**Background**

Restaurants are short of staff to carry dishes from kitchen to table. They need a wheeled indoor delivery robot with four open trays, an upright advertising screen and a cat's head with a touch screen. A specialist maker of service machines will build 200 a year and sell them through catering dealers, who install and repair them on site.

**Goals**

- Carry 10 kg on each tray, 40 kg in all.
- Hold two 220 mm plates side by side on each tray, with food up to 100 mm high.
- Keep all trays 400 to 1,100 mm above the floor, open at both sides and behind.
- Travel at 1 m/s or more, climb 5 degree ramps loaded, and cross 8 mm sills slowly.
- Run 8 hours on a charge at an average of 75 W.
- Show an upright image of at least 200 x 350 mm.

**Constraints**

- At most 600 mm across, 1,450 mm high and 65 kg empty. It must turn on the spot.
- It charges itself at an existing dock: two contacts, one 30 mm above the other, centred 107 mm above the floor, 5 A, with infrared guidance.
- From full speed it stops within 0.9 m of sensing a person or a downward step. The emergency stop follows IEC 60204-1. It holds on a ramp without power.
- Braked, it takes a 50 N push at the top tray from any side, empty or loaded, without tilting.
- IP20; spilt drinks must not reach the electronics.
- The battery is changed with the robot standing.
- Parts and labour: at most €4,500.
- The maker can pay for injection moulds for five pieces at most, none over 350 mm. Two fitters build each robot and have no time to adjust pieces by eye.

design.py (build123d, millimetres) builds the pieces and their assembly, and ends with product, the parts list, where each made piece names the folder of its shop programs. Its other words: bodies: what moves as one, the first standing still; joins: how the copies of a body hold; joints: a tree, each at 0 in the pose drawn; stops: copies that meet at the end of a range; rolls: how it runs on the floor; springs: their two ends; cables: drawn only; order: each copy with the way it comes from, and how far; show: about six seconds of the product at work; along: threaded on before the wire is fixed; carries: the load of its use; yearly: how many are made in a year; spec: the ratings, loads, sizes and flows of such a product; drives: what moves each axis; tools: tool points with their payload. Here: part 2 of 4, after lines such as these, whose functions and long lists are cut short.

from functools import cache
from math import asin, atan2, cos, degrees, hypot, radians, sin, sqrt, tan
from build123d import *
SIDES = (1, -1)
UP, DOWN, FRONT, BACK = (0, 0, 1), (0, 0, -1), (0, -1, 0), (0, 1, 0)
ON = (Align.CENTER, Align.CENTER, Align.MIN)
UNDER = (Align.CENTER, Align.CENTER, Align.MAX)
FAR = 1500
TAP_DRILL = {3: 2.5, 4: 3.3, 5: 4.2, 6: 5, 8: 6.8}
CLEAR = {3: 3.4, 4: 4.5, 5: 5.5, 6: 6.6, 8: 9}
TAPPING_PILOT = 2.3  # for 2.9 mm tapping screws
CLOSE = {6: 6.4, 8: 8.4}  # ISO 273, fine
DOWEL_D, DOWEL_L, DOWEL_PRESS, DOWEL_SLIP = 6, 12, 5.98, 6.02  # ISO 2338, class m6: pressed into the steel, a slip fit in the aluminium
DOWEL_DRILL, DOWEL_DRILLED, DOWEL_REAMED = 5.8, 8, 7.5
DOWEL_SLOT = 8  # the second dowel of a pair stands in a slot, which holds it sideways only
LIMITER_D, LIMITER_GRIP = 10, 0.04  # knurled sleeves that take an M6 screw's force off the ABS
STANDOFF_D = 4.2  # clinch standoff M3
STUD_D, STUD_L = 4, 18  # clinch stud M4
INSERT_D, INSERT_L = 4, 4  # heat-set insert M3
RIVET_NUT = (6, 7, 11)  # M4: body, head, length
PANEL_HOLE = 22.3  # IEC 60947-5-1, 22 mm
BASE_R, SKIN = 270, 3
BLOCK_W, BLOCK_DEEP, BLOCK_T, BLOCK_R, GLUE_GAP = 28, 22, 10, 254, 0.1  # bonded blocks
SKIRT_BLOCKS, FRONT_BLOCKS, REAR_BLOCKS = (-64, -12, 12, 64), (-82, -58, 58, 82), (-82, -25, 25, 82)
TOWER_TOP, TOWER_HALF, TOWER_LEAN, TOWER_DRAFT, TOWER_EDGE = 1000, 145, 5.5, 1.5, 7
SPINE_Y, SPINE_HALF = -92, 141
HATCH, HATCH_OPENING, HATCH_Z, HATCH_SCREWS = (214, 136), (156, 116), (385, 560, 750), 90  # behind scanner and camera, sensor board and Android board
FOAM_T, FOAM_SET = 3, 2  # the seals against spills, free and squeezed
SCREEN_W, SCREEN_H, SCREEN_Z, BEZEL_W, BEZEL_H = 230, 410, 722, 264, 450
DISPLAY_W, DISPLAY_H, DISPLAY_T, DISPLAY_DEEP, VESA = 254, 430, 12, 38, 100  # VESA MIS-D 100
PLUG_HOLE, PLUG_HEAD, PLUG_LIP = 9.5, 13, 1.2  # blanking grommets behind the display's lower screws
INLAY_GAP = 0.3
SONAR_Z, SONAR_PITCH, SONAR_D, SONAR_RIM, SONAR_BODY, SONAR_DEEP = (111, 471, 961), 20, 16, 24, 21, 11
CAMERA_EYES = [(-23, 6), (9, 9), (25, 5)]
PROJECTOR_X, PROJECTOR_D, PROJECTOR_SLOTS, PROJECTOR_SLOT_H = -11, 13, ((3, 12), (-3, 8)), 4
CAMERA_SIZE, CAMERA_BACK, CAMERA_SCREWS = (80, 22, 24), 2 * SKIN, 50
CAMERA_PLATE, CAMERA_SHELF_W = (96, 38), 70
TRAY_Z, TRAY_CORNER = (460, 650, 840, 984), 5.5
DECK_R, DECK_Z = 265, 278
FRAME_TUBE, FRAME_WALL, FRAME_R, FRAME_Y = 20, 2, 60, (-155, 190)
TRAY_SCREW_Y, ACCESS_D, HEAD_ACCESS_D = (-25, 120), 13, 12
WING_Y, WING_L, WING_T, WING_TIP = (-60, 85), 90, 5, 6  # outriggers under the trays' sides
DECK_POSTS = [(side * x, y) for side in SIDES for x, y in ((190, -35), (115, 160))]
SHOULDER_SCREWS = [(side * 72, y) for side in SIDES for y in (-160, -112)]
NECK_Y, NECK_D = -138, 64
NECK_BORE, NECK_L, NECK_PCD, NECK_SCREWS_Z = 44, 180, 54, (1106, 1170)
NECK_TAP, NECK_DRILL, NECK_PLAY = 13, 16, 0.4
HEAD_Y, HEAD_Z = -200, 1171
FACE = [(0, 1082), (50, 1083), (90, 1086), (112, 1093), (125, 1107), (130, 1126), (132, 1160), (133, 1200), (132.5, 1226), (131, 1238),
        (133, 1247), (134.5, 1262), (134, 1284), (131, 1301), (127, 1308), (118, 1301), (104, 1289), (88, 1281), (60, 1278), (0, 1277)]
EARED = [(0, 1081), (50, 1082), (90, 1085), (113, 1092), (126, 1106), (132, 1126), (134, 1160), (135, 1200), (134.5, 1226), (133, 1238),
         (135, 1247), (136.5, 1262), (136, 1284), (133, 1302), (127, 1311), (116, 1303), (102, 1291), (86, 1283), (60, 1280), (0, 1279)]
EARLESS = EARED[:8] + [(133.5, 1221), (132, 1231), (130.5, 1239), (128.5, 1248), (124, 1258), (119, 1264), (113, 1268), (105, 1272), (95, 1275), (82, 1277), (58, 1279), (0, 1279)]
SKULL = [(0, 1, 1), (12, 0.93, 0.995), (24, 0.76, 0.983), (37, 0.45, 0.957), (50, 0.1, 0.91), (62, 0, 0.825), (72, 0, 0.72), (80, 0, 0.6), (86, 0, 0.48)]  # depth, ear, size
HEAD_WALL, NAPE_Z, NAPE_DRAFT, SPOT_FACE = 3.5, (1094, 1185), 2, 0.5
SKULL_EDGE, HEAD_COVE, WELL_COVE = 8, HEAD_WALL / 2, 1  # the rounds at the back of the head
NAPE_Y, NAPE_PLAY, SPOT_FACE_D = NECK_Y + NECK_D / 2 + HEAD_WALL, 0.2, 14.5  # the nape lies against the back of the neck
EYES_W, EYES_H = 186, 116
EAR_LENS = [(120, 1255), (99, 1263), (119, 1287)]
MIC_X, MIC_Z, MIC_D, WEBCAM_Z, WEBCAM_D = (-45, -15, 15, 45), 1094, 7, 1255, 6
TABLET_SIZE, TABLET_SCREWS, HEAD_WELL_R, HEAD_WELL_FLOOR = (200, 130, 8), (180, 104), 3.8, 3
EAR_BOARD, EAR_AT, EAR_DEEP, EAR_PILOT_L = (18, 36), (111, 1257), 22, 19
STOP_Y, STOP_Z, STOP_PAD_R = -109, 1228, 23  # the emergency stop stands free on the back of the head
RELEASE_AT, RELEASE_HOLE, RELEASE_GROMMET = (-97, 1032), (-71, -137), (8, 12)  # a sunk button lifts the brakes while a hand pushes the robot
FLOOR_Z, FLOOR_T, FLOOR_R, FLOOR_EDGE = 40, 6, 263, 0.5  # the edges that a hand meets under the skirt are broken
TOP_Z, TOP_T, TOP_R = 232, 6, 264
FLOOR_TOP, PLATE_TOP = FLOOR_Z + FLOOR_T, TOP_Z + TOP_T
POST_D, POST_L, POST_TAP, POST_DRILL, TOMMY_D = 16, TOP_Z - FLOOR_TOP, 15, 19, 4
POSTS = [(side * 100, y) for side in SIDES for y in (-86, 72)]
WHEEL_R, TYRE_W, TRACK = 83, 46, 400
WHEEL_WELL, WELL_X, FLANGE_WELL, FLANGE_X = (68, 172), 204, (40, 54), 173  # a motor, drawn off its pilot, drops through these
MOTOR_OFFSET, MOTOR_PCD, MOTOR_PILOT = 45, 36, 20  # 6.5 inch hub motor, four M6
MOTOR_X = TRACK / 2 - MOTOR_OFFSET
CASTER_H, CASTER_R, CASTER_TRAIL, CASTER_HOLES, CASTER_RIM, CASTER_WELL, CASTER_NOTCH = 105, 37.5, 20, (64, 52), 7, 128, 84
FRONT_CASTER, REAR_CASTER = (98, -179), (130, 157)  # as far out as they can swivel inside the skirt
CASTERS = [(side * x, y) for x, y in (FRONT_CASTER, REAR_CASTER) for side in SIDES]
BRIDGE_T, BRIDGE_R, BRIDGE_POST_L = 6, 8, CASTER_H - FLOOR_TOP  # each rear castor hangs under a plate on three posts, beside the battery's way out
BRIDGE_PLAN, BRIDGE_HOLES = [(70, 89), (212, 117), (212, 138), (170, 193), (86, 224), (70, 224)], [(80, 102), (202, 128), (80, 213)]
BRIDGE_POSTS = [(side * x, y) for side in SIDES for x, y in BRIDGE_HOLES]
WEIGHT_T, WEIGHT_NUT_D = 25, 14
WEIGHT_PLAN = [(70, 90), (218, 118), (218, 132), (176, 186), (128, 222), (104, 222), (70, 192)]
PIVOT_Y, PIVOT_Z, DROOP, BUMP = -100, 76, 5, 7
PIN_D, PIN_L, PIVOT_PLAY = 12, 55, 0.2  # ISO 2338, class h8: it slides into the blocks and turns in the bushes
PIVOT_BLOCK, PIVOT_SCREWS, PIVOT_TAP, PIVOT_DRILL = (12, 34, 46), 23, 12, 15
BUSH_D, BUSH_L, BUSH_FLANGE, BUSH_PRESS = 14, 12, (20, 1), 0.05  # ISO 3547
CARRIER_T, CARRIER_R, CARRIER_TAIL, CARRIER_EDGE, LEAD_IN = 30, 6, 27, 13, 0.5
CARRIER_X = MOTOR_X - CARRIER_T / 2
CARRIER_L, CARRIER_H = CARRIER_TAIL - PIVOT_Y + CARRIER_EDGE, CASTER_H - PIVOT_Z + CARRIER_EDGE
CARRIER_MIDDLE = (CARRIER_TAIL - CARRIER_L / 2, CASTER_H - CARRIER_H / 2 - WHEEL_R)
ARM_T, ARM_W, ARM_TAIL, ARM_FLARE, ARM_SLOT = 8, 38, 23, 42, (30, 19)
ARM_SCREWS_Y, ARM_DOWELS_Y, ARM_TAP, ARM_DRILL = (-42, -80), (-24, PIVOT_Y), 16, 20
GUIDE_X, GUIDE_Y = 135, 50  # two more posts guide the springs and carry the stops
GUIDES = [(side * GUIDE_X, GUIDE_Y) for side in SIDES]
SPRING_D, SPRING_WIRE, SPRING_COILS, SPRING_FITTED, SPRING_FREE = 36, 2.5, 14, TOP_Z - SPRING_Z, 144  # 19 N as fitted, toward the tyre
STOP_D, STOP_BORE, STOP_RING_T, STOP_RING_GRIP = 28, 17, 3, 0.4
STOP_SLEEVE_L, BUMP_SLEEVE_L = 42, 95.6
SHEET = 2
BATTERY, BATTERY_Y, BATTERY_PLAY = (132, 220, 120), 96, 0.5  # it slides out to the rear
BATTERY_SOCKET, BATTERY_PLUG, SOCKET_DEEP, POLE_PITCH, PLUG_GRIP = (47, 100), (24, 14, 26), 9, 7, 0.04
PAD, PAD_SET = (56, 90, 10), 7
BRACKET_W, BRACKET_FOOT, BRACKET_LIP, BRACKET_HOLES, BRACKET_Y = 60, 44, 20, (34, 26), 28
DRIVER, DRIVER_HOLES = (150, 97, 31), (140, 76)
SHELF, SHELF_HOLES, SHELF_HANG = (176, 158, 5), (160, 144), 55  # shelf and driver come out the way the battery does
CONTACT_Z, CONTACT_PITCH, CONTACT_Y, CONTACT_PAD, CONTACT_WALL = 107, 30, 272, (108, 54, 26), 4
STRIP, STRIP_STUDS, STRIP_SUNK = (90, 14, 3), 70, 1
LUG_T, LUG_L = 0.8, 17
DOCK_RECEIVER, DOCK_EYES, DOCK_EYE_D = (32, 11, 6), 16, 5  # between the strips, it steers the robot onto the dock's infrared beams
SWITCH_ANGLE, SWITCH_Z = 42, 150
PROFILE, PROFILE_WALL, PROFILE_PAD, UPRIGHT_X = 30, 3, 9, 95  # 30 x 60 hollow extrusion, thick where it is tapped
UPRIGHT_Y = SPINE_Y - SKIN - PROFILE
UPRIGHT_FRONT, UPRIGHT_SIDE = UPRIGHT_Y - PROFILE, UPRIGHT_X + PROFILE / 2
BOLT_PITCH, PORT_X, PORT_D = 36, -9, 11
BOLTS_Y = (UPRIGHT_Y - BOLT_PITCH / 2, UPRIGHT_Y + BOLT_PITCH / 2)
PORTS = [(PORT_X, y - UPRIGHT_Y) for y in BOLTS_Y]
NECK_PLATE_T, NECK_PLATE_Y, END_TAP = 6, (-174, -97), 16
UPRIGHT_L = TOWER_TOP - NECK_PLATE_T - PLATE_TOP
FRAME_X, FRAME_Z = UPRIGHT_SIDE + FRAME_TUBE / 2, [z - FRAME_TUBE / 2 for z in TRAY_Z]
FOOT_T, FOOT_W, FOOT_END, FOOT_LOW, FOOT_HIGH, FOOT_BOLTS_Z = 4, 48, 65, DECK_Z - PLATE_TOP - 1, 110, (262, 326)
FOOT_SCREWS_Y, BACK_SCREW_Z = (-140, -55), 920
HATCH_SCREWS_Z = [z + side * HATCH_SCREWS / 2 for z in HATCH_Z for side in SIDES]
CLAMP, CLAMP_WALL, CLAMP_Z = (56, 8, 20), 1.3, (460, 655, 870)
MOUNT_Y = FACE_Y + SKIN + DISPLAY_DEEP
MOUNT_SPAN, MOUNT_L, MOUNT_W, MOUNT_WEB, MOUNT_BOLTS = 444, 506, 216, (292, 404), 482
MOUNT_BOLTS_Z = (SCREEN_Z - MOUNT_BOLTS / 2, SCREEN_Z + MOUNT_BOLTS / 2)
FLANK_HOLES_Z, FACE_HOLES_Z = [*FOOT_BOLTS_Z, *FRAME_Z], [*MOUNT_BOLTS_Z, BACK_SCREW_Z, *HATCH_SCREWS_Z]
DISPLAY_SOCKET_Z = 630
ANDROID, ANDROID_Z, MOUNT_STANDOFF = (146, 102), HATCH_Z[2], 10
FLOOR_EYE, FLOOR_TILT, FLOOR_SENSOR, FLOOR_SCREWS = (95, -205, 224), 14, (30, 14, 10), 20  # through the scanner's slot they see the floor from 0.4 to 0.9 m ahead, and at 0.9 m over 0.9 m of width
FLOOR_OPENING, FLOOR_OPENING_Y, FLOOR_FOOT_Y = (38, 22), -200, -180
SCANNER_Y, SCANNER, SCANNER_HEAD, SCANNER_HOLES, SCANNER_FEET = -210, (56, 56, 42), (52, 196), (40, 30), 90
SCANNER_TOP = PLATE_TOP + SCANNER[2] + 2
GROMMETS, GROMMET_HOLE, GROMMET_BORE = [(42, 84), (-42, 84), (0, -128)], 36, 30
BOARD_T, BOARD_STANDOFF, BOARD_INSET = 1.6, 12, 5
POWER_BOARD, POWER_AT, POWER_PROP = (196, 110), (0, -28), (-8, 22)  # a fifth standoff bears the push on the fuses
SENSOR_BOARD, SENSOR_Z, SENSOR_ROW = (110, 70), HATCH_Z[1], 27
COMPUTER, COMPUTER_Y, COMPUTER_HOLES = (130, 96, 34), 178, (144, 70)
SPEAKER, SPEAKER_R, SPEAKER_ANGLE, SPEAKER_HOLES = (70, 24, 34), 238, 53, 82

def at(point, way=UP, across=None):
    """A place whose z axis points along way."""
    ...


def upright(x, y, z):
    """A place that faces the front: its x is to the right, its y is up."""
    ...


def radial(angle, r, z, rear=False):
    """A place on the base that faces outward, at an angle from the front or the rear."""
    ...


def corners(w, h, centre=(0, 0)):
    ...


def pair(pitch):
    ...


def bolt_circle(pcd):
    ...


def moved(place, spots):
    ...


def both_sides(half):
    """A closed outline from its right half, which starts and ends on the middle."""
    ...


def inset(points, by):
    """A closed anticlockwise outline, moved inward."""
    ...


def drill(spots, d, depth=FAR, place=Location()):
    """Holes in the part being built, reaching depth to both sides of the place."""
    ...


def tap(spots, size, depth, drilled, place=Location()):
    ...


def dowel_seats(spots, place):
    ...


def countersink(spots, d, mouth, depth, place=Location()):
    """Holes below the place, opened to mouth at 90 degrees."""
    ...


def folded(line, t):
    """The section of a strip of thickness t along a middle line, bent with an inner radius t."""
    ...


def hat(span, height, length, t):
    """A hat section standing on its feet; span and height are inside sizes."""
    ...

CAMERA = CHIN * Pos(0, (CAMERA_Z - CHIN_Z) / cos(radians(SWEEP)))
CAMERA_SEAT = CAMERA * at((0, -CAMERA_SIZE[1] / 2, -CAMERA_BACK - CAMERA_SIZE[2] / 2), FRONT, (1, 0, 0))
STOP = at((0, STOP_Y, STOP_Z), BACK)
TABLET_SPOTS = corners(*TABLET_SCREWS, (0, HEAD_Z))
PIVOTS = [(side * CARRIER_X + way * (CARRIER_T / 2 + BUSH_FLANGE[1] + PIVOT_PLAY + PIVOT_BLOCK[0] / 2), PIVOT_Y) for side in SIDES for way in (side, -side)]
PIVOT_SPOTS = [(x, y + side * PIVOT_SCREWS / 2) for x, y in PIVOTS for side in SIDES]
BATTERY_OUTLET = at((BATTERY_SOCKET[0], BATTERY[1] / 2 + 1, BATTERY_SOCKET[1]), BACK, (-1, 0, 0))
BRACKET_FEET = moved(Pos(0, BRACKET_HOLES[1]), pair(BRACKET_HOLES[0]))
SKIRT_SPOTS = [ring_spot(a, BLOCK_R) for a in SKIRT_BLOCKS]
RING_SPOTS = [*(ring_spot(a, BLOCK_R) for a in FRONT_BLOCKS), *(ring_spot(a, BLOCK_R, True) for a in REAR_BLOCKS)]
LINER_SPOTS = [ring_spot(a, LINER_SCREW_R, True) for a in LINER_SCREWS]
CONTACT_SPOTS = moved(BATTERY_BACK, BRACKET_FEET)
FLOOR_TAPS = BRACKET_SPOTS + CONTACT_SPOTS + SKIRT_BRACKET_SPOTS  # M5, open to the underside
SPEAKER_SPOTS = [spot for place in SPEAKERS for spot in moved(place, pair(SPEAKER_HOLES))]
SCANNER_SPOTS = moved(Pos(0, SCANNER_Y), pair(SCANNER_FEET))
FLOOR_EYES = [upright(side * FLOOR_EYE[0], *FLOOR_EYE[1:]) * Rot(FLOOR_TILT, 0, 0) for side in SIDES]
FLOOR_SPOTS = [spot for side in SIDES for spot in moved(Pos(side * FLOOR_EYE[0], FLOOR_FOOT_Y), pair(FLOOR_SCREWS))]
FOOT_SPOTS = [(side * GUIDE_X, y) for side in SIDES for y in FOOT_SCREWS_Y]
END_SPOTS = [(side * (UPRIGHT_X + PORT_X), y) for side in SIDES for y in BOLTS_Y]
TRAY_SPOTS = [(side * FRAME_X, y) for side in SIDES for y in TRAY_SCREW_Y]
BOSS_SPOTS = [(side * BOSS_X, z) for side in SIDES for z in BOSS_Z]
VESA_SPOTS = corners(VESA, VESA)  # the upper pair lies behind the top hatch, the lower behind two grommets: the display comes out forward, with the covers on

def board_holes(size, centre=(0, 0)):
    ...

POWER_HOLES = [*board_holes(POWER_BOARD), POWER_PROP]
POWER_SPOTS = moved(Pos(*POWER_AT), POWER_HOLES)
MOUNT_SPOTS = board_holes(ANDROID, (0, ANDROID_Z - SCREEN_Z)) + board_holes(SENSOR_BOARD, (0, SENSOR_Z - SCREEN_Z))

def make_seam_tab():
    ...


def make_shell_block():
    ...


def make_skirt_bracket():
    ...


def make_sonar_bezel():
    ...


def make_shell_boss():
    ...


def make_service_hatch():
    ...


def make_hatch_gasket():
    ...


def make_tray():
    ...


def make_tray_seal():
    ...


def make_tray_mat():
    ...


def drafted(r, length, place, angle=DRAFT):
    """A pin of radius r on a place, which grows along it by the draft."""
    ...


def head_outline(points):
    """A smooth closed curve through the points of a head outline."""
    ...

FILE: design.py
@cache
def skull(wall):
    """The head behind its face, less a wall: the ears fade into a round back."""
    with BuildPart() as body:
        for k, (depth, ear, size) in enumerate(SKULL):
            before, after = SKULL[max(k - 1, 0)], SKULL[min(k + 1, len(SKULL) - 1)]
            lean = atan2((before[2] - after[2]) * EARED[7][0], after[0] - before[0])
            half = [(size * (u + ear * (x - u)), HEAD_Z + size * (v + ear * (z - v) - HEAD_Z)) for (x, z), (u, v) in zip(EARED, EARLESS)]
            depth -= wall * sin(lean) * (k > 0)
            with BuildSketch(Plane.XZ.offset(-HEAD_Y - SKIN - depth)):
                add(head_outline(inset(both_sides(half), wall * cos(lean))))
        loft()
        fillet(body.faces().sort_by(Axis.Y)[-1].edges(), SKULL_EDGE - wall)
    return body.part


def nape(wall):
    """The fairing round the neck at the back of the head, less a wall."""
    r, lean = NECK_D / 2 + NAPE_PLAY + HEAD_WALL - wall, radians(NAPE_DRAFT)
    flank = (r * cos(lean), NECK_Y - NAPE_PLAY + r * sin(lean))
    with BuildPart() as body:
        with BuildSketch(Plane.XY.offset(NAPE_Z[0] - 5)):
            with BuildLine():
                toe = (flank[0] + 35 * tan(lean), flank[1] - 35)
                Polyline(flank, toe, (-toe[0], toe[1]), (-flank[0], flank[1]))
                ThreePointArc(flank, (0, NAPE_Y - wall), (-flank[0], flank[1]))
            make_face()
        extrude(amount=NAPE_Z[1] - NAPE_Z[0] + 35, dir=UP)
        for z, way in ((NAPE_Z[0], (0, tan(lean), -1)), (NAPE_Z[1], (0, 1, 1))):
            split(bisect_by=Plane((0, NAPE_Y, z), z_dir=way).offset(-wall), keep=Keep.BOTTOM)
        if wall:
            fillet(body.edges().sort_by_distance((0, NAPE_Y, NAPE_Z[1]))[0], HEAD_COVE)
    return body.part


def stop_pad(wall):
    """The flat seat of the stop button, less a wall."""
    with BuildPart() as pad:
        add(drafted(STOP_PAD_R - wall, 35, at((0, STOP_Y - wall, STOP_Z), FRONT), NAPE_DRAFT))
        if wall:
            fillet(pad.edges().sort_by(Axis.Y)[-1], HEAD_COVE)
    return pad.part


@cache
def head_outside():
    floor = HEAD_Y + SKIN + TABLET_SIZE[2] + HEAD_WELL_FLOOR
    with BuildPart() as body:
        add(skull(0))
        for fairing in (nape(0), stop_pad(0)):
            add(fairing)
            fillet(body.edges(Select.NEW), HEAD_COVE)
        drill([(0, 0)], PANEL_HOLE, 2 * HEAD_WALL, STOP)
        for x, z in TABLET_SPOTS:  # wells for the display's screws
            add(drafted(HEAD_WELL_R, 90, at((x, floor, z), BACK)), mode=Mode.SUBTRACT)
        drill(TABLET_SPOTS, CLEAR[3], 2 * HEAD_WELL_FLOOR, upright(0, floor, 0))
        drill([(0, z) for z in NECK_SCREWS_Z], LIMITER_D, 2 * HEAD_WALL, upright(0, NAPE_Y, 0))
        drill([(0, z) for z in NECK_SCREWS_Z], SPOT_FACE_D, SPOT_FACE, upright(0, NAPE_Y, 0))
    return body.part


@cache
def head_room():
    front = HEAD_Y + SKIN
    with BuildPart() as room:
        add(skull(HEAD_WALL))
        add(nape(HEAD_WALL))
        add(stop_pad(HEAD_WALL))
        for x, z in TABLET_SPOTS:
            add(drafted(HEAD_WELL_R + 2, 90, at((x, front + TABLET_SIZE[2], z), BACK)), mode=Mode.SUBTRACT)
            fillet(room.edges(Select.NEW), WELL_COVE)
        for side in SIDES:  # posts for the ear boards
            place = at((side * EAR_AT[0], front + EAR_DEEP, EAR_AT[1]), BACK)
            add(drafted(3, 50, place), mode=Mode.SUBTRACT)
            add(drafted(TAPPING_PILOT / 2, EAR_PILOT_L, place, -0.5))
    return room.part


def make_head_shell():
    with BuildPart() as shell:
        add(head_outside())
        add(head_room(), mode=Mode.SUBTRACT)
        add(neck_hole(), mode=Mode.SUBTRACT)
    return shell.part


def neck_hole():
    return drafted(NECK_D / 2 + NECK_PLAY, 80, at((0, NECK_Y, NAPE_Z[0] + 2 * HEAD_WALL), DOWN, FRONT))


def ear_lens(grow):
    heel, toe, tip = EAR_LENS
    with BuildSketch() as lens:
        with BuildLine():
            Line(heel, toe)
            SagittaArc(toe, tip, 2)
            SagittaArc(tip, heel, 2.5)
        make_face()
        fillet(lens.vertices(), 1.2)
        if grow:
            offset(amount=grow)
    return lens.sketch


def make_face_plate():
    with BuildPart() as plate:
        with BuildSketch():
            add(head_outline(both_sides(FACE)))
            with Locations((0, HEAD_Z)):
                Rectangle(EYES_W + 2 * INLAY_GAP, EYES_H + 2 * INLAY_GAP, mode=Mode.SUBTRACT)
            add(ear_lens(0.15), mode=Mode.SUBTRACT)
            add(ear_lens(0.15).mirror(Plane.YZ), mode=Mode.SUBTRACT)
        extrude(amount=-SKIN)
        drill([(x, MIC_Z) for x in MIC_X], MIC_D)
        drill([(0, WEBCAM_Z)], WEBCAM_D)
    return plate.part


def make_ear_lens():
    with BuildPart() as lens:
        with BuildSketch():
            add(ear_lens(0))
        extrude(amount=SKIN / 2, both=True)
    return lens.part


# ---------------------------------------------------------------- Chassis


def floor_plan():
    with BuildSketch() as plan:
        Circle(FLOOR_R)
        with Locations(*[Pos(x, y) * Rot(0, 0, degrees(atan2(y, x))) for x, y in CASTERS]):
            Circle(CASTER_WELL / 2, mode=Mode.SUBTRACT)
            Rectangle(CASTER_WELL, CASTER_NOTCH, align=(Align.MIN, Align.CENTER), mode=Mode.SUBTRACT)
        fillet([v for edge in plan.edges().filter_by(GeomType.LINE) for v in edge.vertices()], 3)
        with Locations(*pair(2 * WELL_X)):
            RectangleRounded(*WHEEL_WELL, 8, mode=Mode.SUBTRACT)
        with Locations(*pair(2 * FLANGE_X)):
            RectangleRounded(*FLANGE_WELL, 4, mode=Mode.SUBTRACT)
    return plan.sketch


def make_bottom_plate():
    with BuildPart() as plate:
        extrude(floor_plan(), amount=FLOOR_T)
        drill(FLOOR_TAPS, 5)
        chamfer(plate.edges().group_by(Axis.Z)[0], FLOOR_EDGE)
        drill(POSTS + GUIDES + BRIDGE_POSTS, CLEAR[6])
        drill(PIVOT_SPOTS, CLEAR[5])
        drill(PIVOTS, DOWEL_PRESS)  # the datum of the wheels' toe
        drill(SKIRT_SPOTS, 4)
    return plate.part


def make_top_plate():
    with BuildPart() as plate:
        Cylinder(TOP_R, TOP_T, align=ON)
        with BuildSketch():
            with Locations(*[(side * FLOOR_EYE[0], FLOOR_OPENING_Y) for side in SIDES]):
                RectangleRounded(*FLOOR_OPENING, 4)
        extrude(amount=TOP_T, mode=Mode.SUBTRACT)
        drill([(0, SCANNER_Y)], SCANNER_HEAD[0] + 4)
        drill(GROMMETS, GROMMET_HOLE)
        drill(POSTS + GUIDES, CLEAR[6])
        drill(FOOT_SPOTS, 6)
        drill(RING_SPOTS + LINER_SPOTS + DECK_POSTS + SPEAKER_SPOTS + SCANNER_SPOTS + FLOOR_SPOTS + corners(*COMPUTER_HOLES, (0, COMPUTER_Y)) + corners(*SHELF_HOLES), 4)
        drill(POWER_SPOTS, STANDOFF_D)
    return plate.part


def tapped_post(length):
    with BuildPart() as post:
        Cylinder(POST_D / 2, length, align=ON)
        chamfer(post.edges().filter_by(GeomType.CIRCLE), LEAD_IN)
        for end in (at((0, 0, 0), DOWN), Pos(0, 0, length)):
            tap([(0, 0)], 6, POST_TAP, POST_DRILL, end)
        drill([(0, length / 2)], TOMMY_D, place=upright(0, 0, 0))  # a bar in it holds the post against its screws
    return post.part


def make_chassis_post():
    return tapped_post(POST_L)


def make_bridge_post():
    return tapped_post(BRIDGE_POST_L)


def make_wheel_carrier():
    seat = at((0, CASTER_H - WHEEL_R, -CARRIER_T / 2), BACK, (1, 0, 0))
    with BuildPart() as carrier:
        with BuildSketch():
            with Locations(CARRIER_MIDDLE):
                RectangleRounded(CARRIER_L, CARRIER_H, CARRIER_R)
        extrude(amount=-CARRIER_T)
        drill([(0, 0)], MOTOR_PILOT)
        drill([(PIVOT_Y, PIVOT_Z - WHEEL_R)], BUSH_D)
        chamfer(carrier.edges().filter_by(GeomType.CIRCLE).filter_by(lambda e: e.is_closed), LEAD_IN)
        drill(bolt_circle(MOTOR_PCD), CLEAR[6])
        tap([(y, 0) for y in ARM_SCREWS_Y], 8, ARM_TAP, ARM_DRILL, seat)
        slotted, reamed = ARM_DOWELS_Y
        dowel_seats([(reamed, 0)], seat)
        with BuildSketch(Plane(seat)):
            with Locations((slotted, 0)):
                SlotOverall(DOWEL_SLOT, DOWEL_SLIP)
        extrude(amount=-DOWEL_REAMED, mode=Mode.SUBTRACT)
    return carrier.part


def make_caster_arm():  # turned over for the right side
    (x, y), (w, deep) = FRONT_CASTER, (v + 2 * CASTER_RIM for v in CASTER_HOLES)
    tail, heel, toe = GUIDE_Y + ARM_TAIL, y + deep / 2, y - deep / 2
    inner = [(GUIDE_X - ARM_W / 2, tail), (GUIDE_X - ARM_W / 2, heel + ARM_FLARE), (x - w / 2, heel), (x - w / 2, toe)]
    outer = [(x + w / 2, toe), (GUIDE_X + ARM_W / 2, heel), (GUIDE_X + ARM_W / 2, tail)]
    with BuildPart() as arm:
        with BuildSketch() as plan:
            Polygon(*inner, *outer, align=None)
            fillet(plan.vertices(), CASTER_RIM)
            with Locations((GUIDE_X, GUIDE_Y)):
                SlotOverall(*ARM_SLOT, rotation=90, mode=Mode.SUBTRACT)
        extrude(amount=ARM_T / 2, both=True)
        drill([(CARRIER_X, v) for v in ARM_SCREWS_Y], CLOSE[8])
        drill([(CARRIER_X, v) for v in ARM_DOWELS_Y], DOWEL_PRESS)
        drill(corners(*CASTER_HOLES, FRONT_CASTER), CLEAR[5])
    return arm.part


def make_pivot_block():
    w, _, h = PIVOT_BLOCK
    rise = PIVOT_Z - FLOOR_TOP
    with BuildPart() as pivot:
        Box(*PIVOT_BLOCK, align=ON)
        for side in SIDES:
            countersink([(0, 0)], PIN_D, PIN_D + 2 * LEAD_IN, w, at((side * w / 2, 0, rise), (side, 0, 0)))
        drill([(0, 0)], 5, h - rise, Pos(0, 0, h))
        tap(pair(PIVOT_SCREWS), 5, PIVOT_TAP, PIVOT_DRILL, at((0, 0, 0), DOWN, BACK))
        dowel_seats([(0, 0)], at((0, 0, 0), DOWN))
    return pivot.part


def sleeve(outside, bore, length):
    with BuildPart() as ring:
        Cylinder(outside / 2, length, align=ON)
        drill([(0, 0)], bore)
    return ring.part


def make_spring():
    return sleeve(SPRING_D, SPRING_D - 2 * SPRING_WIRE, SPRING_FITTED)


def make_stop_ring():
    return sleeve(STOP_D, POST_D - STOP_RING_GRIP, STOP_RING_T)


def make_stop_sleeve():
    return sleeve(STOP_D, STOP_BORE, STOP_SLEEVE_L)


def make_bump_sleeve():
    return sleeve(STOP_D, STOP_BORE, BUMP_SLEEVE_L)


def make_caster_bridge():  # turned over for the right side
    with BuildPart() as bridge:
        with BuildSketch() as plan:
            Polygon(*BRIDGE_PLAN, align=None)
            fillet(plan.vertices(), BRIDGE_R)
        extrude(amount=BRIDGE_T / 2, both=True)
        drill(BRIDGE_HOLES, CLEAR[6])
        drill(corners(*CASTER_HOLES, REAR_CASTER), CLEAR[5])
    return bridge.part


def make_steel_weight():  # turned over for the right side
    with BuildPart() as weight:
        with BuildSketch() as plan:
            Polygon(*WEIGHT_PLAN, align=None)
            fillet(plan.vertices(), BRIDGE_R)
        extrude(amount=WEIGHT_T / 2, both=True)
        drill(BRIDGE_HOLES[:2], CLEAR[6])
        drill(corners(*CASTER_HOLES, REAR_CASTER), WEIGHT_NUT_D)
    return weight.part


def make_battery_bracket():
    mid, top = SHEET / 2, BATTERY[2] + BATTERY_PLAY + SHEET / 2
    with BuildPart() as bracket:
        with BuildSketch(Plane.YZ):
            add(folded([(BRACKET_FOOT, mid), (mid, mid), (mid, top), (-BRACKET_LIP, top)], SHEET))
        extrude(amount=BRACKET_W / 2, both=True)
        ends = bracket.edges().filter_by(Axis.Z).group_by(Axis.Y)
        fillet(ends[0] + ends[-1], 5)
        drill(BRACKET_FEET, CLEAR[5])
    return bracket.part


def make_driver_shelf():
    with BuildPart() as shelf:
        with BuildSketch():
            RectangleRounded(*SHELF[:2], 6)
        extrude(amount=-SHELF[2])
        drill(corners(*SHELF_HOLES), CLEAR[4])
        drill(corners(*DRIVER_HOLES), 4)
    return shelf.part


def make_battery_pad():
    with BuildPart() as pad:
        with BuildSketch():
            RectangleRounded(*PAD[:2], 8)
        extrude(amount=-PAD[2])
    return pad.part


def make_contact_block():
    w, h, deep = CONTACT_PAD
    rise, back = CONTACT_Z - FLOOR_TOP - SHEET, CONTACT_Y - deep
    strips = [(0, side * CONTACT_PITCH / 2) for side in SIDES]
    face = at((0, CONTACT_Y, rise), BACK, (-1, 0, 0))
    with BuildPart() as block:
        with BuildSketch(Plane.YZ):
            Polygon((back - 24, 0), (back + CONTACT_WALL, 0), (back + CONTACT_WALL, rise), (back, rise), (back, 6), (back - 24, 6), align=None)
        extrude(amount=BRACKET_HOLES[0] / 2 + 11, both=True)
        with BuildSketch(Plane.YZ):  # gusset
            Polygon((back - 22, 6), (back, 6), (back, rise - h / 2), align=None)
        extrude(amount=CONTACT_WALL / 2, both=True)
        with BuildSketch(Plane(face)):
            RectangleRounded(w, h, 3)
        extrude(amount=-deep)
        with BuildSketch(Plane(face).offset(-CONTACT_WALL - STRIP_SUNK)):
            RectangleRounded(w - 2 * CONTACT_WALL, h - 2 * CONTACT_WALL, 2)
        extrude(amount=-deep, mode=Mode.SUBTRACT)
        with BuildSketch(Plane(face)):
            with Locations(*strips):
                SlotOverall(STRIP[0] + 0.6, STRIP[1] + 0.6)
        extrude(amount=-STRIP_SUNK, mode=Mode.SUBTRACT)
        drill(corners(STRIP_STUDS, CONTACT_PITCH), CLEAR[4], 10, face)
        drill(pair(DOCK_EYES), DOCK_EYE_D, 10, face)
        drill(CONTACT_SPOTS, CLEAR[5], 10)
    return block.part


def make_contact_strip():
    with BuildPart() as strip:
        with BuildSketch():
            SlotOverall(*STRIP[:2])
        extrude(amount=-STRIP[2])
        drill(pair(STRIP_STUDS), STUD_D)
    return strip.part


# ---------------------------------------------------------------- Tower frame


def make_left_foot():
    front, heel = UPRIGHT_FRONT, SPINE_Y - 2 * SKIN
    with BuildPart() as foot:
        with BuildSketch(Plane.XZ.offset(-front)):
            add(folded([(FOOT_T / 2, FOOT_HIGH), (FOOT_T / 2, FOOT_T / 2), (FOOT_W, FOOT_T / 2)], FOOT_T))
        extrude(amount=front - FOOT_END)
        with BuildSketch(Plane.YZ):  # low under the deck
            with Locations((heel, FOOT_LOW)):
                RectangleRounded(FAR, FAR, 8, align=Align.MIN)
        extrude(amount=2 * FOOT_T, both=True, mode=Mode.SUBTRACT)
        fillet(foot.edges().filter_by(Axis.X).group_by(Axis.Z)[-1], 5)
        fillet(foot.edges().filter_by(Axis.Z).group_by(Axis.X)[-1], 5)
        drill([(GUIDE_X - UPRIGHT_SIDE, y) for y in (GUIDE_Y, *FOOT_SCREWS_Y)], CLEAR[6])
        drill([(y, z - PLATE_TOP) for y in BOLTS_Y for z in FOOT_BOLTS_Z], CLEAR[6], place=Location(Plane.YZ))
    return foot.part


def make_right_foot():
    with BuildPart() as foot:
        add(make_left_foot())
        mirror(about=Plane.YZ, mode=Mode.REPLACE)
    return foot.part


def profile_section():
    room = PROFILE - 2 * PROFILE_WALL
    with BuildSketch() as section:
        RectangleRounded(PROFILE, 2 * PROFILE, 2)
        RectangleRounded(room, BOLT_PITCH - PORT_D - PROFILE_WALL, 2, mode=Mode.SUBTRACT)
        with Locations((-room / 2, 0)):
            RectangleRounded(PROFILE - PROFILE_WALL - PROFILE_PAD, 2 * (PROFILE - PROFILE_PAD), 2, align=(Align.MIN, Align.CENTER), mode=Mode.SUBTRACT)
        with Locations(*PORTS):
            Circle(PORT_D / 2)
            Rectangle(PORT_D / 2, PORT_D, align=(Align.MAX, Align.CENTER))
            Circle(TAP_DRILL[6] / 2, mode=Mode.SUBTRACT)
    return section.sketch


def upright_holes():
    """The tapped holes along an upright. Front and back are alike, so that it serves both sides."""
    flank = [at((PROFILE / 2, y - UPRIGHT_Y, z - PLATE_TOP), (1, 0, 0)) for z in FLANK_HOLES_Z for y in BOLTS_Y]
    return flank + [at((0, side * PROFILE, z - PLATE_TOP), (0, side, 0)) for z in FACE_HOLES_Z for side in SIDES]


def make_upright():
    with BuildPart() as post:
        with BuildSketch():
            add(profile_section())
        extrude(amount=UPRIGHT_L)
        drill(PORTS, 6, END_TAP, Pos(0, 0, UPRIGHT_L))
        with Locations(*upright_holes()):
            Cylinder(3, 2 * (PROFILE_PAD + 2), mode=Mode.SUBTRACT)
    return post.part


def make_neck_plate():
    with BuildPart() as plate:
        with BuildSketch():
            with Locations((0, sum(NECK_PLATE_Y) / 2)):
                RectangleRounded(2 * UPRIGHT_SIDE + 4, NECK_PLATE_Y[1] - NECK_PLATE_Y[0], 6)
        extrude(amount=NECK_PLATE_T)
        drill([(0, NECK_Y)], GROMMET_HOLE)
        drill([RELEASE_HOLE], RELEASE_GROMMET[1])
        drill(END_SPOTS, CLEAR[6])
        drill(moved(Pos(0, NECK_Y), bolt_circle(NECK_PCD)), CLEAR[5])
        drill(SHOULDER_SCREWS, 4)
    return plate.part


def make_neck():
    with BuildPart() as neck:
        add(sleeve(NECK_D, NECK_BORE, NECK_L))
        chamfer(neck.edges().filter_by(GeomType.CIRCLE).filter_by(lambda e: e.radius > NECK_BORE / 2 + 1), 2 * LEAD_IN)
        tap(bolt_circle(NECK_PCD), 5, NECK_TAP, NECK_DRILL, at((0, 0, 0), DOWN, (1, 0, 0)))
        drill([(0, z - TOWER_TOP) for z in NECK_SCREWS_Z], 6, 12, upright(0, NECK_D / 2, 0))
    return neck.part


def make_display_mount():
    height = UPRIGHT_FRONT - MOUNT_Y - SHEET
    with BuildPart() as mount:
        with BuildSketch(Plane.YZ):
            add(hat(MOUNT_SPAN, height, MOUNT_L, SHEET))
        extrude(amount=MOUNT_W / 2, both=True)
        fillet(mount.edges().filter_by(Axis.Z).filter_by(lambda e: abs(e.center().Y) > MOUNT_L / 2 - 1), 4)
        with BuildSketch(Plane.XY.offset(height)):
            RectangleRounded(*MOUNT_WEB, 6)
        extrude(amount=SHEET)
        with BuildSketch():
            with Locations((0, DISPLAY_SOCKET_Z - SCREEN_Z)):
                RectangleRounded(100, 40, 8)
            with GridLocations(200, 180, 2, 2):
                RectangleRounded(44, 150, 8)
        extrude(amount=height + SHEET, mode=Mode.SUBTRACT)
        drill(corners(2 * UPRIGHT_X, MOUNT_BOLTS), CLEAR[6])
        drill(VESA_SPOTS + moved(Pos(0, -SCREEN_Z), BOSS_SPOTS), CLEAR[4])
        drill(MOUNT_SPOTS, STANDOFF_D)
    return mount.part

def make_camera_bracket():  # bonded behind the black panel, it carries both the camera and its window
    _, h, deep = CAMERA_SIZE
    with BuildPart() as bracket:
        with BuildSketch(Plane.XY.offset(-SKIN)):
            RectangleRounded(*CAMERA_PLATE, 5)
        extrude(amount=SKIN - CAMERA_BACK)
        with Locations((0, -h / 2, -CAMERA_BACK)):
            Box(CAMERA_SHELF_W, SKIN, deep - 4, align=(Align.CENTER, Align.MAX, Align.MAX))
        for x, d in (*CAMERA_EYES, (PROJECTOR_X, PROJECTOR_D)):
            drill([(x, 0)], d)
        drill(pair(CAMERA_SCREWS), CLEAR[3], 2 * SKIN, CAMERA.inverse() * CAMERA_SEAT)
    return bracket.part


def make_floor_bracket():
    w, h, deep = FLOOR_SENSOR
    seat = Pos(-FLOOR_EYE[0], 0, -PLATE_TOP) * FLOOR_EYES[0] * Pos(0, 0, -deep - SHEET / 2)
    _, y, z = (seat * Pos(0, -h / 2 - 1)).position
    with BuildPart() as bracket:
        with BuildSketch(Plane.YZ):
            add(folded([(y, z), (y - (SHEET / 2 - z) * tan(radians(FLOOR_TILT)), SHEET / 2), (FLOOR_FOOT_Y + 8, SHEET / 2)], SHEET))
        extrude(amount=w / 2 + 1, both=True)
        fillet(bracket.edges().filter_by(Axis.Z).group_by(Axis.Y)[-1], 4)
        drill(pair(FLOOR_SCREWS), CLEAR[3], SHEET, seat)
        drill(pair(FLOOR_SCREWS), CLEAR[4], place=Pos(0, FLOOR_FOOT_Y))
    return bracket.part


def make_scanner_bracket():
    with BuildPart() as bracket:
        with BuildSketch(Plane.XZ):
            add(hat(SCANNER[0] + 8, SCANNER[2] + 2, SCANNER_FEET + 16, SHEET))
        extrude(amount=SCANNER[1] / 2 - 4, both=True)
        fillet(bracket.edges().filter_by(Axis.Z).filter_by(lambda e: abs(e.center().X) > SCANNER_FEET / 2), 4)
        drill(pair(SCANNER_FEET), CLEAR[4])
        drill(corners(*SCANNER_HOLES), CLEAR[3])
    return bracket.part


def make_tray_frame():  # it hangs on the shanks of its four screws, which set its height and level
    front, rear = FRAME_Y
    with BuildPart() as frame:
        with BuildLine():
            FilletPolyline((-FRAME_X, front), (-FRAME_X, rear), (FRAME_X, rear), (FRAME_X, front), radius=FRAME_R)
        with BuildSketch(Plane.XZ.offset(-front)):
            with Locations((-FRAME_X, 0)):
                RectangleRounded(FRAME_TUBE, FRAME_TUBE, FRAME_WALL + 1)
                RectangleRounded(FRAME_TUBE - 2 * FRAME_WALL, FRAME_TUBE - 2 * FRAME_WALL, 1, mode=Mode.SUBTRACT)
        sweep()
        drill([(y, 0) for y in BOLTS_Y], CLOSE[6], place=Location(Plane.YZ))
        for side in SIDES:  # the heads pass the outer wall and clamp the inner one
            drill([(y, 0) for y in BOLTS_Y], HEAD_ACCESS_D, FRAME_TUBE / 2, Pos(side * (FRAME_X + FRAME_TUBE / 2), 0) * Location(Plane.YZ))
        countersink(TRAY_SPOTS, *RIVET_NUT[:2], 2 * FRAME_WALL, Pos(0, 0, FRAME_TUBE / 2))
    return frame.part


def make_tray_wing():
    with BuildPart() as wing:
        with BuildSketch() as side:
            Polygon((0, 0), (0, -FRAME_TUBE), (WING_L, -WING_TIP), (WING_L, 0), align=None)
            fillet(side.vertices().group_by(Axis.X)[-1], 2.5)
        extrude(amount=WING_T / 2, both=True)
    return wing.part


# ---------------------------------------------------------------- Circuit boards


def bare_board(size, holes):
    with BuildPart() as board:
        with BuildSketch():
            RectangleRounded(*size, 3)
        extrude(amount=BOARD_T)
        drill(holes, 3.2)
    return board.part


def make_power_board():
    return bare_board(POWER_BOARD, POWER_HOLES)


def make_sensor_board():
    return bare_board(SENSOR_BOARD, board_holes(SENSOR_BOARD))


def make_ear_board():
    return bare_board(EAR_BOARD, [(0, 0)])




def turned(*outline):
    """A body of revolution about z from its (r, z) outline."""
    with BuildPart() as body:
        with BuildSketch(Plane.XZ):
            Polygon(*outline, align=None)
        revolve(axis=Axis.Z)
    return body.part


def block(size, centre=(0, 0), z=0, mode=Mode.ADD):
    """A box on the part being built, standing on z."""
    with Locations((*centre, z)):
        Box(*size, align=ON, mode=mode)


def make_motor_stator():
    with BuildPart() as stator:
        add(turned((0, -10), (9.5, -10), (MOTOR_PILOT / 2 - 0.03, -9.5), (MOTOR_PILOT / 2 - 0.03, 0), (25, 0), (25, 16), (8.48, 16), (8.48, 33), (14, 33), (14, 41),
                   (42, 41), (42, 32), (61, 32), (61, 58), (42, 58), (42, 46), (14, 46), (14, 55), (8.48, 55), (8.48, 66), (0, 66)))
        with Locations((0, 0, 45)):
            with PolarLocations(55, 27):  # 27 slots
                Box(14, 4, 30, mode=Mode.SUBTRACT)
        drill(bolt_circle(MOTOR_PCD), 6, 13)
    return stator.part


def make_motor_brake():
    return turned((24, 27.3), (40, 27.3), (40, 41), (24, 41))


def make_motor_rotor():
    return turned((10, 19), (22, 19), (26, 23), (70, 23), (70, 67), (26, 67), (22, 70), (0, 70), (0, 67), (14, 67), (14, 66), (17.5, 66), (17.5, 56), (22, 56), (22, 63),
                  (65, 63), (65, 58), (61.6, 58), (61.6, 32), (65, 32), (65, 27), (22, 27), (22, 32), (17.5, 32), (17.5, 22), (10, 22))


def make_tyre():
    with BuildPart() as tyre:
        with Locations((0, 0, MOTOR_OFFSET - TYRE_W / 2)):
            add(sleeve(2 * WHEEL_R, 140, TYRE_W))
        fillet(tyre.edges().filter_by(GeomType.CIRCLE).filter_by(lambda e: e.radius > WHEEL_R - 1), 8)
    return tyre.part


def make_caster_plate():
    with BuildPart() as plate:
        with BuildSketch():
            RectangleRounded(*(v + 2 * CASTER_RIM for v in CASTER_HOLES), 6)
        extrude(amount=-2.5)
        Cylinder(22, 7, align=UNDER)
        Cylinder(5, 12, align=UNDER)
        drill(corners(*CASTER_HOLES), CLEAR[5])
    return plate.part


def make_caster_fork():
    axle = (CASTER_TRAIL, CASTER_R - CASTER_H)
    with BuildPart() as fork:
        with BuildSketch(Plane.YZ):
            Polygon((-16, -12), (axle[0] - 7, axle[1] - 4), (axle[0] + 8, axle[1]), (22, -12), align=None)
            with Locations(axle):
                Circle(8.5)
        extrude(amount=16.5, both=True)
        block((28, 100, 100), z=-115, mode=Mode.SUBTRACT)
        with Locations((0, 0, -7.05)):
            Cylinder(23, 7, align=UNDER)
        drill([(0, 0)], 10.1, 12.1)
        with Locations((0, *axle)):
            Cylinder(4, 37, rotation=(0, 90, 0))
    return fork.part


def make_caster_wheel():
    half = [(4.03, 13.8), (9, 13.8), (9, 6), (CASTER_R - 10, 6), (CASTER_R - 9, 12.5), (CASTER_R - 3, 12.5), (CASTER_R, 8)]
    return turned(*((r, -z) for r, z in half), *half[::-1])


def make_pivot_bush():
    bore, body, (flange, t) = PIN_D / 2 + 0.03, (BUSH_D + BUSH_PRESS) / 2, BUSH_FLANGE
    return turned((bore, t - BUSH_L), (body, t - BUSH_L), (body, 0), (flange / 2, 0), (flange / 2, t), (bore, t))


def parallel_pin(d, length):
    r, ease = d / 2, 0.1 * d
    return turned((0, 0), (r - ease, 0), (r, ease), (r, length - ease), (r - ease, length), (0, length))


def plug_outline(grow=0):
    """Two corners are cut, so that the battery's plug goes in one way only."""
    with BuildSketch() as outline:
        Rectangle(*(v + 2 * grow for v in BATTERY_PLUG[:2]))
        chamfer(outline.vertices().group_by(Axis.Y)[-1], 4)
    return outline.sketch


def make_battery():
    shroud, socket = plug_outline(2), plug_outline(-PLUG_GRIP / 2)
    with BuildPart() as battery:
        block(BATTERY)
        fillet(battery.edges(), 4)
        with BuildSketch(Plane(BATTERY_OUTLET).offset(-1)):
            add(shroud)
        extrude(amount=SOCKET_DEEP + 1)
        with BuildSketch(Plane(BATTERY_OUTLET)):
            add(socket)
        extrude(amount=SOCKET_DEEP, mode=Mode.SUBTRACT)
    return battery.part


def make_battery_plug():
    with BuildPart() as plug:
        extrude(plug_outline(), amount=BATTERY_PLUG[2])
        drill([(0, 0), *pair(2 * POLE_PITCH)], 5)
    return plug.part


def make_motor_driver():
    w, deep, h = DRIVER
    with BuildPart() as driver:
        block((w, deep, 3))
        block((w - 24, deep, h))
        block((100, 20, 12), (0, deep / 2), 5)
        block((24, 12, 10), (0, -deep / 2), 12)
        block((w + 10, 44, 12), z=10)
        drill(corners(*DRIVER_HOLES), CLEAR[4])
    return driver.part


def make_computer():
    w, deep, h = COMPUTER
    with BuildPart() as computer:
        block((COMPUTER_HOLES[0] + 14, deep - 10, 2))
        block(COMPUTER)
        with Locations((0, 0, h)):
            with GridLocations(8, 0, 15, 1):
                Box(5, deep, 12, mode=Mode.SUBTRACT)
        block((110, 8, 14), (0, -deep / 2), 10)
        drill(corners(*COMPUTER_HOLES), CLEAR[4])
    return computer.part


def make_android_board():
    with BuildPart() as board:
        add(bare_board(ANDROID, board_holes(ANDROID)))
        block((44, 44, 14), z=BOARD_T)
        for side in SIDES:
            block((110, 10, 9), (0, side * (ANDROID[1] / 2 - 7)), BOARD_T)
    return board.part


def make_scanner():
    with BuildPart() as scanner:
        block(SCANNER, z=-SCANNER[2])
        fillet(scanner.edges().filter_by(Axis.Z), 6)
        Cylinder(SCANNER_HEAD[0] / 2, SCANNER_TOP - SCANNER_HEAD[1], align=UNDER)
        block((24, 10, 12), (0, SCANNER[1] / 2), -22)
        drill(corners(*SCANNER_HOLES), 3, 7)
    return scanner.part


def make_depth_camera():
    w, h, deep = CAMERA_SIZE
    with BuildPart() as camera:
        block(CAMERA_SIZE, z=-CAMERA_BACK - deep)
        for x, d in CAMERA_EYES:
            with Locations((x, 0, -1)):
                Cylinder(d / 2 - 0.4, CAMERA_BACK, align=UNDER)
        with Locations((PROJECTOR_X, 0, -SKIN - 0.5)):
            Cylinder(PROJECTOR_D / 2 - 0.4, CAMERA_BACK, align=UNDER)
        block((12, 7, 4), (0, 4), -CAMERA_BACK - deep - 4)
        drill(pair(CAMERA_SCREWS), 3, 7, CAMERA.inverse() * CAMERA_SEAT)
    return camera.part


def make_floor_sensor():
    with BuildPart() as sensor:
        block(FLOOR_SENSOR, z=-FLOOR_SENSOR[2])
        drill(pair(8), 5, 1)
        drill(pair(FLOOR_SCREWS), 3, 6, Pos(0, 0, -FLOOR_SENSOR[2]))
    return sensor.part


def make_sonar():
    with BuildPart() as sonar:
        block((46, 22, BOARD_T), z=-SONAR_DEEP - BOARD_T)
        block((13, 6, 6), z=-SONAR_DEEP - BOARD_T - 6)
        with Locations(*[(x, y, 1) for x, y in pair(SONAR_PITCH)]):
            Cylinder(SONAR_D / 2, SONAR_DEEP + 1, align=UNDER)
            Cylinder(4.5, 6, mode=Mode.SUBTRACT)
    return sonar.part


def make_dock_receiver():
    with BuildPart() as receiver:
        block(DOCK_RECEIVER, z=-DOCK_RECEIVER[2])
        with Locations(*pair(DOCK_EYES)):
            Cylinder(DOCK_EYE_D / 2 - 0.3, CONTACT_WALL, align=ON)
    return receiver.part


def make_display():
    with BuildPart() as display:
        block((SCREEN_W, SCREEN_H, SKIN - 0.5))
        block((DISPLAY_W, DISPLAY_H, DISPLAY_T), z=-DISPLAY_T)
        block((200, 280, DISPLAY_DEEP), z=-DISPLAY_DEEP)
        block((70, 16, 8), (0, DISPLAY_SOCKET_Z - SCREEN_Z), -DISPLAY_DEEP - 8)
        drill(VESA_SPOTS, 4, 9, Pos(0, 0, -DISPLAY_DEEP))
    return display.part


def make_head_display():
    with BuildPart() as display:
        block((EYES_W, EYES_H, SKIN - 0.2))
        block(TABLET_SIZE, z=-TABLET_SIZE[2])
        block((110, 56, 10), z=-TABLET_SIZE[2] - 10)
        drill(corners(*TABLET_SCREWS), 3, 6, Pos(0, 0, -TABLET_SIZE[2]))
    return display.part


def make_microphone_array():
    with BuildPart() as array:
        block((104, 10, 3), z=-3)
        with Locations(*[(x, 0) for x in MIC_X]):
            Cylinder(MIC_D / 2 - 0.3, SKIN - 1, align=ON)
    return array.part


def make_webcam():
    with BuildPart() as webcam:
        block((40, 12, 6), z=-6)
        Cylinder(WEBCAM_D / 2 - 0.3, SKIN - 0.5, align=ON)
    return webcam.part


def make_speaker():
    with BuildPart() as speaker:
        block((SPEAKER_HOLES + 12, 12, 2))
        block(SPEAKER)
        with BuildSketch(Plane.XZ.offset(-SPEAKER[1] / 2)):
            with Locations((0, SPEAKER[2] / 2 + 1)):
                SlotOverall(58, 24)
        extrude(amount=2, mode=Mode.SUBTRACT)
        drill(pair(SPEAKER_HOLES), CLEAR[4])
    return speaker.part


def make_antenna():
    with BuildPart() as antenna:
        block((14, 70, 1))
    return antenna.part


def make_stop_button():
    return turned((0, -32), (10, -32), (10, -16), (11, -16), (11, 0), (15, 0), (15, 7), (9, 7), (9, 13), (20, 13), (20, 19), (15, 23), (0, 25))


def make_push_button():
    return turned((0, -30), (9, -30), (9, -16), (11, -16), (11, 0), (13, 0), (12, 2), (9, 2), (9, 1.5), (0, 1.5))


def make_charge_socket():
    return turned((0, -30), (9, -30), (9, -16), (11, -16), (11, 0), (13, 0), (13, 3), (8, 3), (8, -10), (0, -10))


def make_grommet(bore_d=GROMMET_BORE, hole_d=GROMMET_HOLE):
    bore, hole = bore_d / 2, hole_d / 2
    return turned((bore, -2), (hole + 1, -2), (hole + 1, 0), (hole, 0), (hole, TOP_T), (hole + 3, TOP_T), (hole + 3, TOP_T + 2), (bore, TOP_T + 2))


def make_blanking_grommet():
    hole, head = PLUG_HOLE / 2, PLUG_HEAD / 2
    return turned((0, -SKIN - PLUG_LIP), (hole, -SKIN - PLUG_LIP), (hole + 0.5, -SKIN), (hole, -SKIN), (hole, 0), (head, 0), (head - 1, PLUG_LIP), (0, PLUG_LIP))


def limiter(length):  # drawn without its knurl
    r = (LIMITER_D + LIMITER_GRIP) / 2
    return turned((CLOSE[6] / 2, 0), (r - 0.3, 0), (r, 0.3), (r, length), (CLOSE[6] / 2, length))


def hex_nut(d, flats, height):
    with BuildPart() as nut:
        with BuildSketch():
            RegularPolygon(flats / 2, 6, major_radius=False)
        extrude(amount=height)
        drill([(0, 0)], d)
    return nut.part


def make_rivet_nut():  # drawn as sold, without the bulge that setting raises
    body, head, length = RIVET_NUT
    return turned((2, -length), (body / 2, -length), (body / 2, (body - head) / 2), (head / 2, 0), (2.2, 0), (2.2, -length / 2), (2, -length / 2))


def make_insert():
    return turned((1.5, -INSERT_L), (INSERT_D / 2, -INSERT_L), (INSERT_D / 2, 0), (1.5, 0))


def make_ring_lug():
    with BuildPart() as lug:
        with BuildSketch():
            Circle(4)
            Rectangle(LUG_L, 3.5, align=(Align.MIN, Align.CENTER))
        extrude(amount=LUG_T)
        with Locations((LUG_L - 5, 0, 2.5)):
            Cylinder(2.25, 10, rotation=(0, 90, 0))
        drill([(0, 0)], 4.3)
    return lug.part


def make_cable_clamp():  # drawn shut, without its hinge and sprung arm
    w, h, length = CLAMP
    with BuildPart() as clamp:
        block((w, length, h))
        block((w - 2 * CLAMP_WALL, length, h - 2 * CLAMP_WALL), z=CLAMP_WALL, mode=Mode.SUBTRACT)
    return clamp.part


def hex_spacer(height):
    with BuildPart() as spacer:
        with BuildSketch():
            RegularPolygon(4, 6, major_radius=False)
        extrude(amount=height)
        Cylinder(2, TOP_T, align=UNDER)
        drill([(0, 0)], 4, 10, Pos(0, 0, height))
    return spacer.part


@cache
def screw(name):
    """A standard screw by its name: the head's bearing face is at z = 0."""
    kind, size = name.split()
    d, length = (float(v) for v in size.lstrip("M").split("x"))
    r, head = d / 2, {3: 5.7, 4: 7.6, 5: 9.5, 6: 10.5, 8: 14}.get(d, 5.5) / 2
    shank = [(0, -length), (0.4 * d, -length), (r, 0.1 * d - length)]
    outline, top = {
        "ISO4762": ([*shank, (r, 0), (0.75 * d + 0.5, 0), (0.75 * d + 0.5, d), (0, d)], d),
        "ISO7380": ([*shank, (r, 0), (head, 0), (head, 0.08 * d), (0.8 * head, 0.32 * d), (0.45 * head, 0.55 * d), (0, 0.55 * d)], 0.55 * d),
        "ISO7380-2": ([*shank, (r, 0), (1.13 * d, 0), (1.13 * d, 0.2 * d), (0.8 * head, 0.25 * d), (0.45 * head, 0.55 * d), (0, 0.55 * d)], 0.55 * d),
        "DIN965": ([*shank, (r, -0.45 * d), (0.95 * d, 0), (0, 0)], 0),
        "ISO4026": ([*shank, (r, 0), (0, 0)], 0),
        "ISO10642": ([*shank, (r, -0.62 * d), (1.12 * d, 0), (0, 0)], 0),
        "TAPPING": ([(0, -length), (0.1 * d, -length), (r, 0.8 * d - length), (r, 0), (0.95 * d, 0), (0.95 * d, 0.48 * d), (0.62 * d, 0.83 * d), (0, 0.83 * d)], 0.83 * d),
    }[kind]
    with BuildPart() as body:
        add(turned(*outline))
        with BuildSketch(Plane.XY.offset(top)):
            RegularPolygon(0.31 * d, 6, major_radius=False)
        extrude(amount=-0.4 * d, mode=Mode.SUBTRACT)
    return body.part


# ---------------------------------------------------------------- Assembly


def spots_at(spots, z, way=UP, place=Location()):
    return [place * at((x, y, z), way) for x, y in spots]


def upright_places(face, heights):
    """Places on the uprights' tapped holes: face is FRONT, BACK or None for the outer flanks."""
    if face:
        return [at((side * UPRIGHT_X, UPRIGHT_Y + face[1] * PROFILE, z), face, (1, 0, 0)) for z in heights for side in SIDES]
    return [at((side * UPRIGHT_SIDE, y, z), (side, 0, 0), BACK) for z in heights for side in SIDES for y in BOLTS_Y]


def lifted(places, by):
    return [place * Pos(0, 0, by) for place in places]


NUT_M4, PANEL_NUT = 3.2, (22, 26, 4)
MOTORS = [at((side * MOTOR_X, 0, WHEEL_R), (side, 0, 0), (0, side, 0)) for side in SIDES]
BUSHES = [at((side * CARRIER_X + way * CARRIER_T / 2, PIVOT_Y, PIVOT_Z), (way, 0, 0)) for side in SIDES for way in (side, -side)]
RING_HEIGHTS = (FLOOR_TOP + STOP_SLEEVE_L, TOP_Z - BUMP_SLEEVE_L - STOP_RING_T)
PACK = Pos(0, BATTERY_Y, FLOOR_TOP)
SKIRT_BLOCK_PLACES = [Rot(0, 0, a) * Pos(0, -BLOCK_R, FLOOR_Z) * Rot(0, 180, 0) for a in SKIRT_BLOCKS]
RING_BLOCK_PLACES = [Rot(0, 0, a) * Pos(0, -BLOCK_R, PLATE_TOP) for a in (*FRONT_BLOCKS, *(180 + a for a in REAR_BLOCKS))]
SWITCHES = [radial(side * SWITCH_ANGLE, BASE_R, SWITCH_Z, True) for side in SIDES]
CONTACTS = at((0, CONTACT_Y - STRIP_SUNK + STRIP[2], CONTACT_Z), BACK, (-1, 0, 0))
STUDS = [CONTACTS * at((x, y, 0), DOWN, (-x, 0, 0)) for x, y in corners(STRIP_STUDS, CONTACT_PITCH)]
LUGS = lifted(STUDS[::3], STRIP[2] + CONTACT_WALL + NUT_M4)
FOOT_BOLTS, FRAME_BOLTS = upright_places(None, FOOT_BOLTS_Z), upright_places(None, FRAME_Z)
MOUNT_SEATS, BACK_SEATS, HATCH_SEATS = upright_places(FRONT, MOUNT_BOLTS_Z), upright_places(BACK, [BACK_SCREW_Z]), upright_places(BACK, HATCH_SCREWS_Z)
NAPE_SEATS = [at((0, NAPE_Y - HEAD_WALL, z), BACK) for z in NECK_SCREWS_Z]
RECEIVER = at((0, CONTACT_Y - STRIP_SUNK - CONTACT_WALL, CONTACT_Z), BACK, (-1, 0, 0))
HATCHES = [at((0, SPINE_Y + FOAM_SET, z), BACK, (-1, 0, 0)) for z in HATCH_Z]
CLAMPS = [at((side * (UPRIGHT_SIDE - PROFILE), UPRIGHT_Y, z), (-side, 0, 0), BACK) for side in SIDES for z in CLAMP_Z]
WINGS = [at((side * (FRAME_X + FRAME_TUBE / 2), y, z), (0, -side, 0), (side, 0, 0)) for z in TRAY_Z for side in SIDES for y in WING_Y]
MOUNT_BACK = at((0, MOUNT_Y, SCREEN_Z), BACK, (-1, 0, 0))
BOARD_Z = TOP_Z + BOARD_STANDOFF
TABLET = upright(0, HEAD_Y + SKIN, HEAD_Z)
EARS = [upright(side * EAR_AT[0], HEAD_Y + SKIN + EAR_DEEP, EAR_AT[1]) for side in SIDES]

if __name__ == "__main__":
    post, carrier, arm, spring = make_chassis_post(), make_wheel_carrier(), make_caster_arm(), make_spring()
    stator, brake, rotor, tyre, bearing, encoder = make_motor_stator(), make_motor_brake(), make_motor_rotor(), make_tyre(), sleeve(35, 17, 10), sleeve(70, 28, 5)
    pivot, bush, pin, stop_ring, stop_sleeve, bump_sleeve = make_pivot_block(), make_pivot_bush(), parallel_pin(PIN_D, PIN_L), make_stop_ring(), make_stop_sleeve(), make_bump_sleeve()
    caster_nut, battery_bracket, skirt_bracket, floor_bracket, floor_sensor = hex_nut(5, 8, 6.2), make_battery_bracket(), make_skirt_bracket(), make_floor_bracket(), make_floor_sensor()
    stud, contact_nut, lug, lug_nut = turned((0, 0), (STUD_D / 2, 0), (STUD_D / 2, STUD_L), (0, STUD_L)), hex_nut(4, 7, NUT_M4), make_ring_lug(), hex_nut(4, 7, 5)
    bridge, weight, caster_plate, fork, caster_wheel = make_caster_bridge(), make_steel_weight(), make_caster_plate(), make_caster_fork(), make_caster_wheel()
    bridge_post, dowel, blank, short_limiter, long_limiter = make_bridge_post(), parallel_pin(DOWEL_D, DOWEL_L), make_blanking_grommet(), limiter(SKIN), limiter(SKIN + FOAM_SET)
    strip, grommet, speaker, antenna, clamp = make_contact_strip(), make_grommet(), make_speaker(), make_antenna(), make_cable_clamp()
    deck_spacer, shelf_spacer, rivet_nut, insert = hex_spacer(DECK_Z - PLATE_TOP), hex_spacer(SHELF_HANG), make_rivet_nut(), make_insert()
    long_standoff, short_standoff, panel_nut = sleeve(STANDOFF_D, 3, BOARD_STANDOFF), sleeve(STANDOFF_D, 3, MOUNT_STANDOFF), hex_nut(*PANEL_NUT)
    profile, frame, tray, tray_seal, mat = make_upright(), make_tray_frame(), make_tray(), make_tray_seal(), make_tray_mat()
    shell_block, boss, tab, sonar_bezel, sonar = make_shell_block(), make_shell_boss(), make_seam_tab(), make_sonar_bezel(), make_sonar()
    lens, ear_board, hatch, gasket, wing = make_ear_lens(), make_ear_board(), make_service_hatch(), make_hatch_gasket(), make_tray_wing()
    assembly = Compound(children=[
        Pos(0, 0, FLOOR_Z) * make_bottom_plate(),  # Bottom plate-1
        *[Pos(x, y, FLOOR_TOP) * post for x, y in POSTS + GUIDES],  # Chassis post
        *[p * screw("ISO7380 M6x16") for p in spots_at(POSTS + GUIDES, FLOOR_Z, DOWN) + spots_at(POSTS, PLATE_TOP)],  # Post screw
        *[Pos(x, y, FLOOR_TOP) * bridge_post for x, y in BRIDGE_POSTS],  # Bridge post
        *[Pos(0, 0, CASTER_H + BRIDGE_T / 2) * Rot(0, turn, 0) * bridge for turn in (0, 180)],  # Caster bridge
        *[Pos(x, y, CASTER_H) * caster_plate for x, y in CASTERS],  # Caster plate
        *[Pos(x, y, CASTER_H) * fork for x, y in CASTERS],  # Caster fork
        *[at((x, y + CASTER_TRAIL, CASTER_R), (1, 0, 0)) * caster_wheel for x, y in CASTERS],  # Caster wheel
        *[p * screw("ISO7380 M5x20") for seat in CASTERS for p in spots_at(corners(*CASTER_HOLES, seat), CASTER_H - 2.5, DOWN)],  # Caster screw
        *[p * caster_nut for seat, t in zip(CASTERS, (ARM_T, ARM_T, BRIDGE_T, BRIDGE_T)) for p in spots_at(corners(*CASTER_HOLES, seat), CASTER_H + t)],  # Caster nut
        *[p * screw("ISO7380 M6x16") for p in spots_at(BRIDGE_POSTS, FLOOR_Z, DOWN) + spots_at(BRIDGE_POSTS[2::3], CASTER_H + BRIDGE_T)],  # Bridge screw
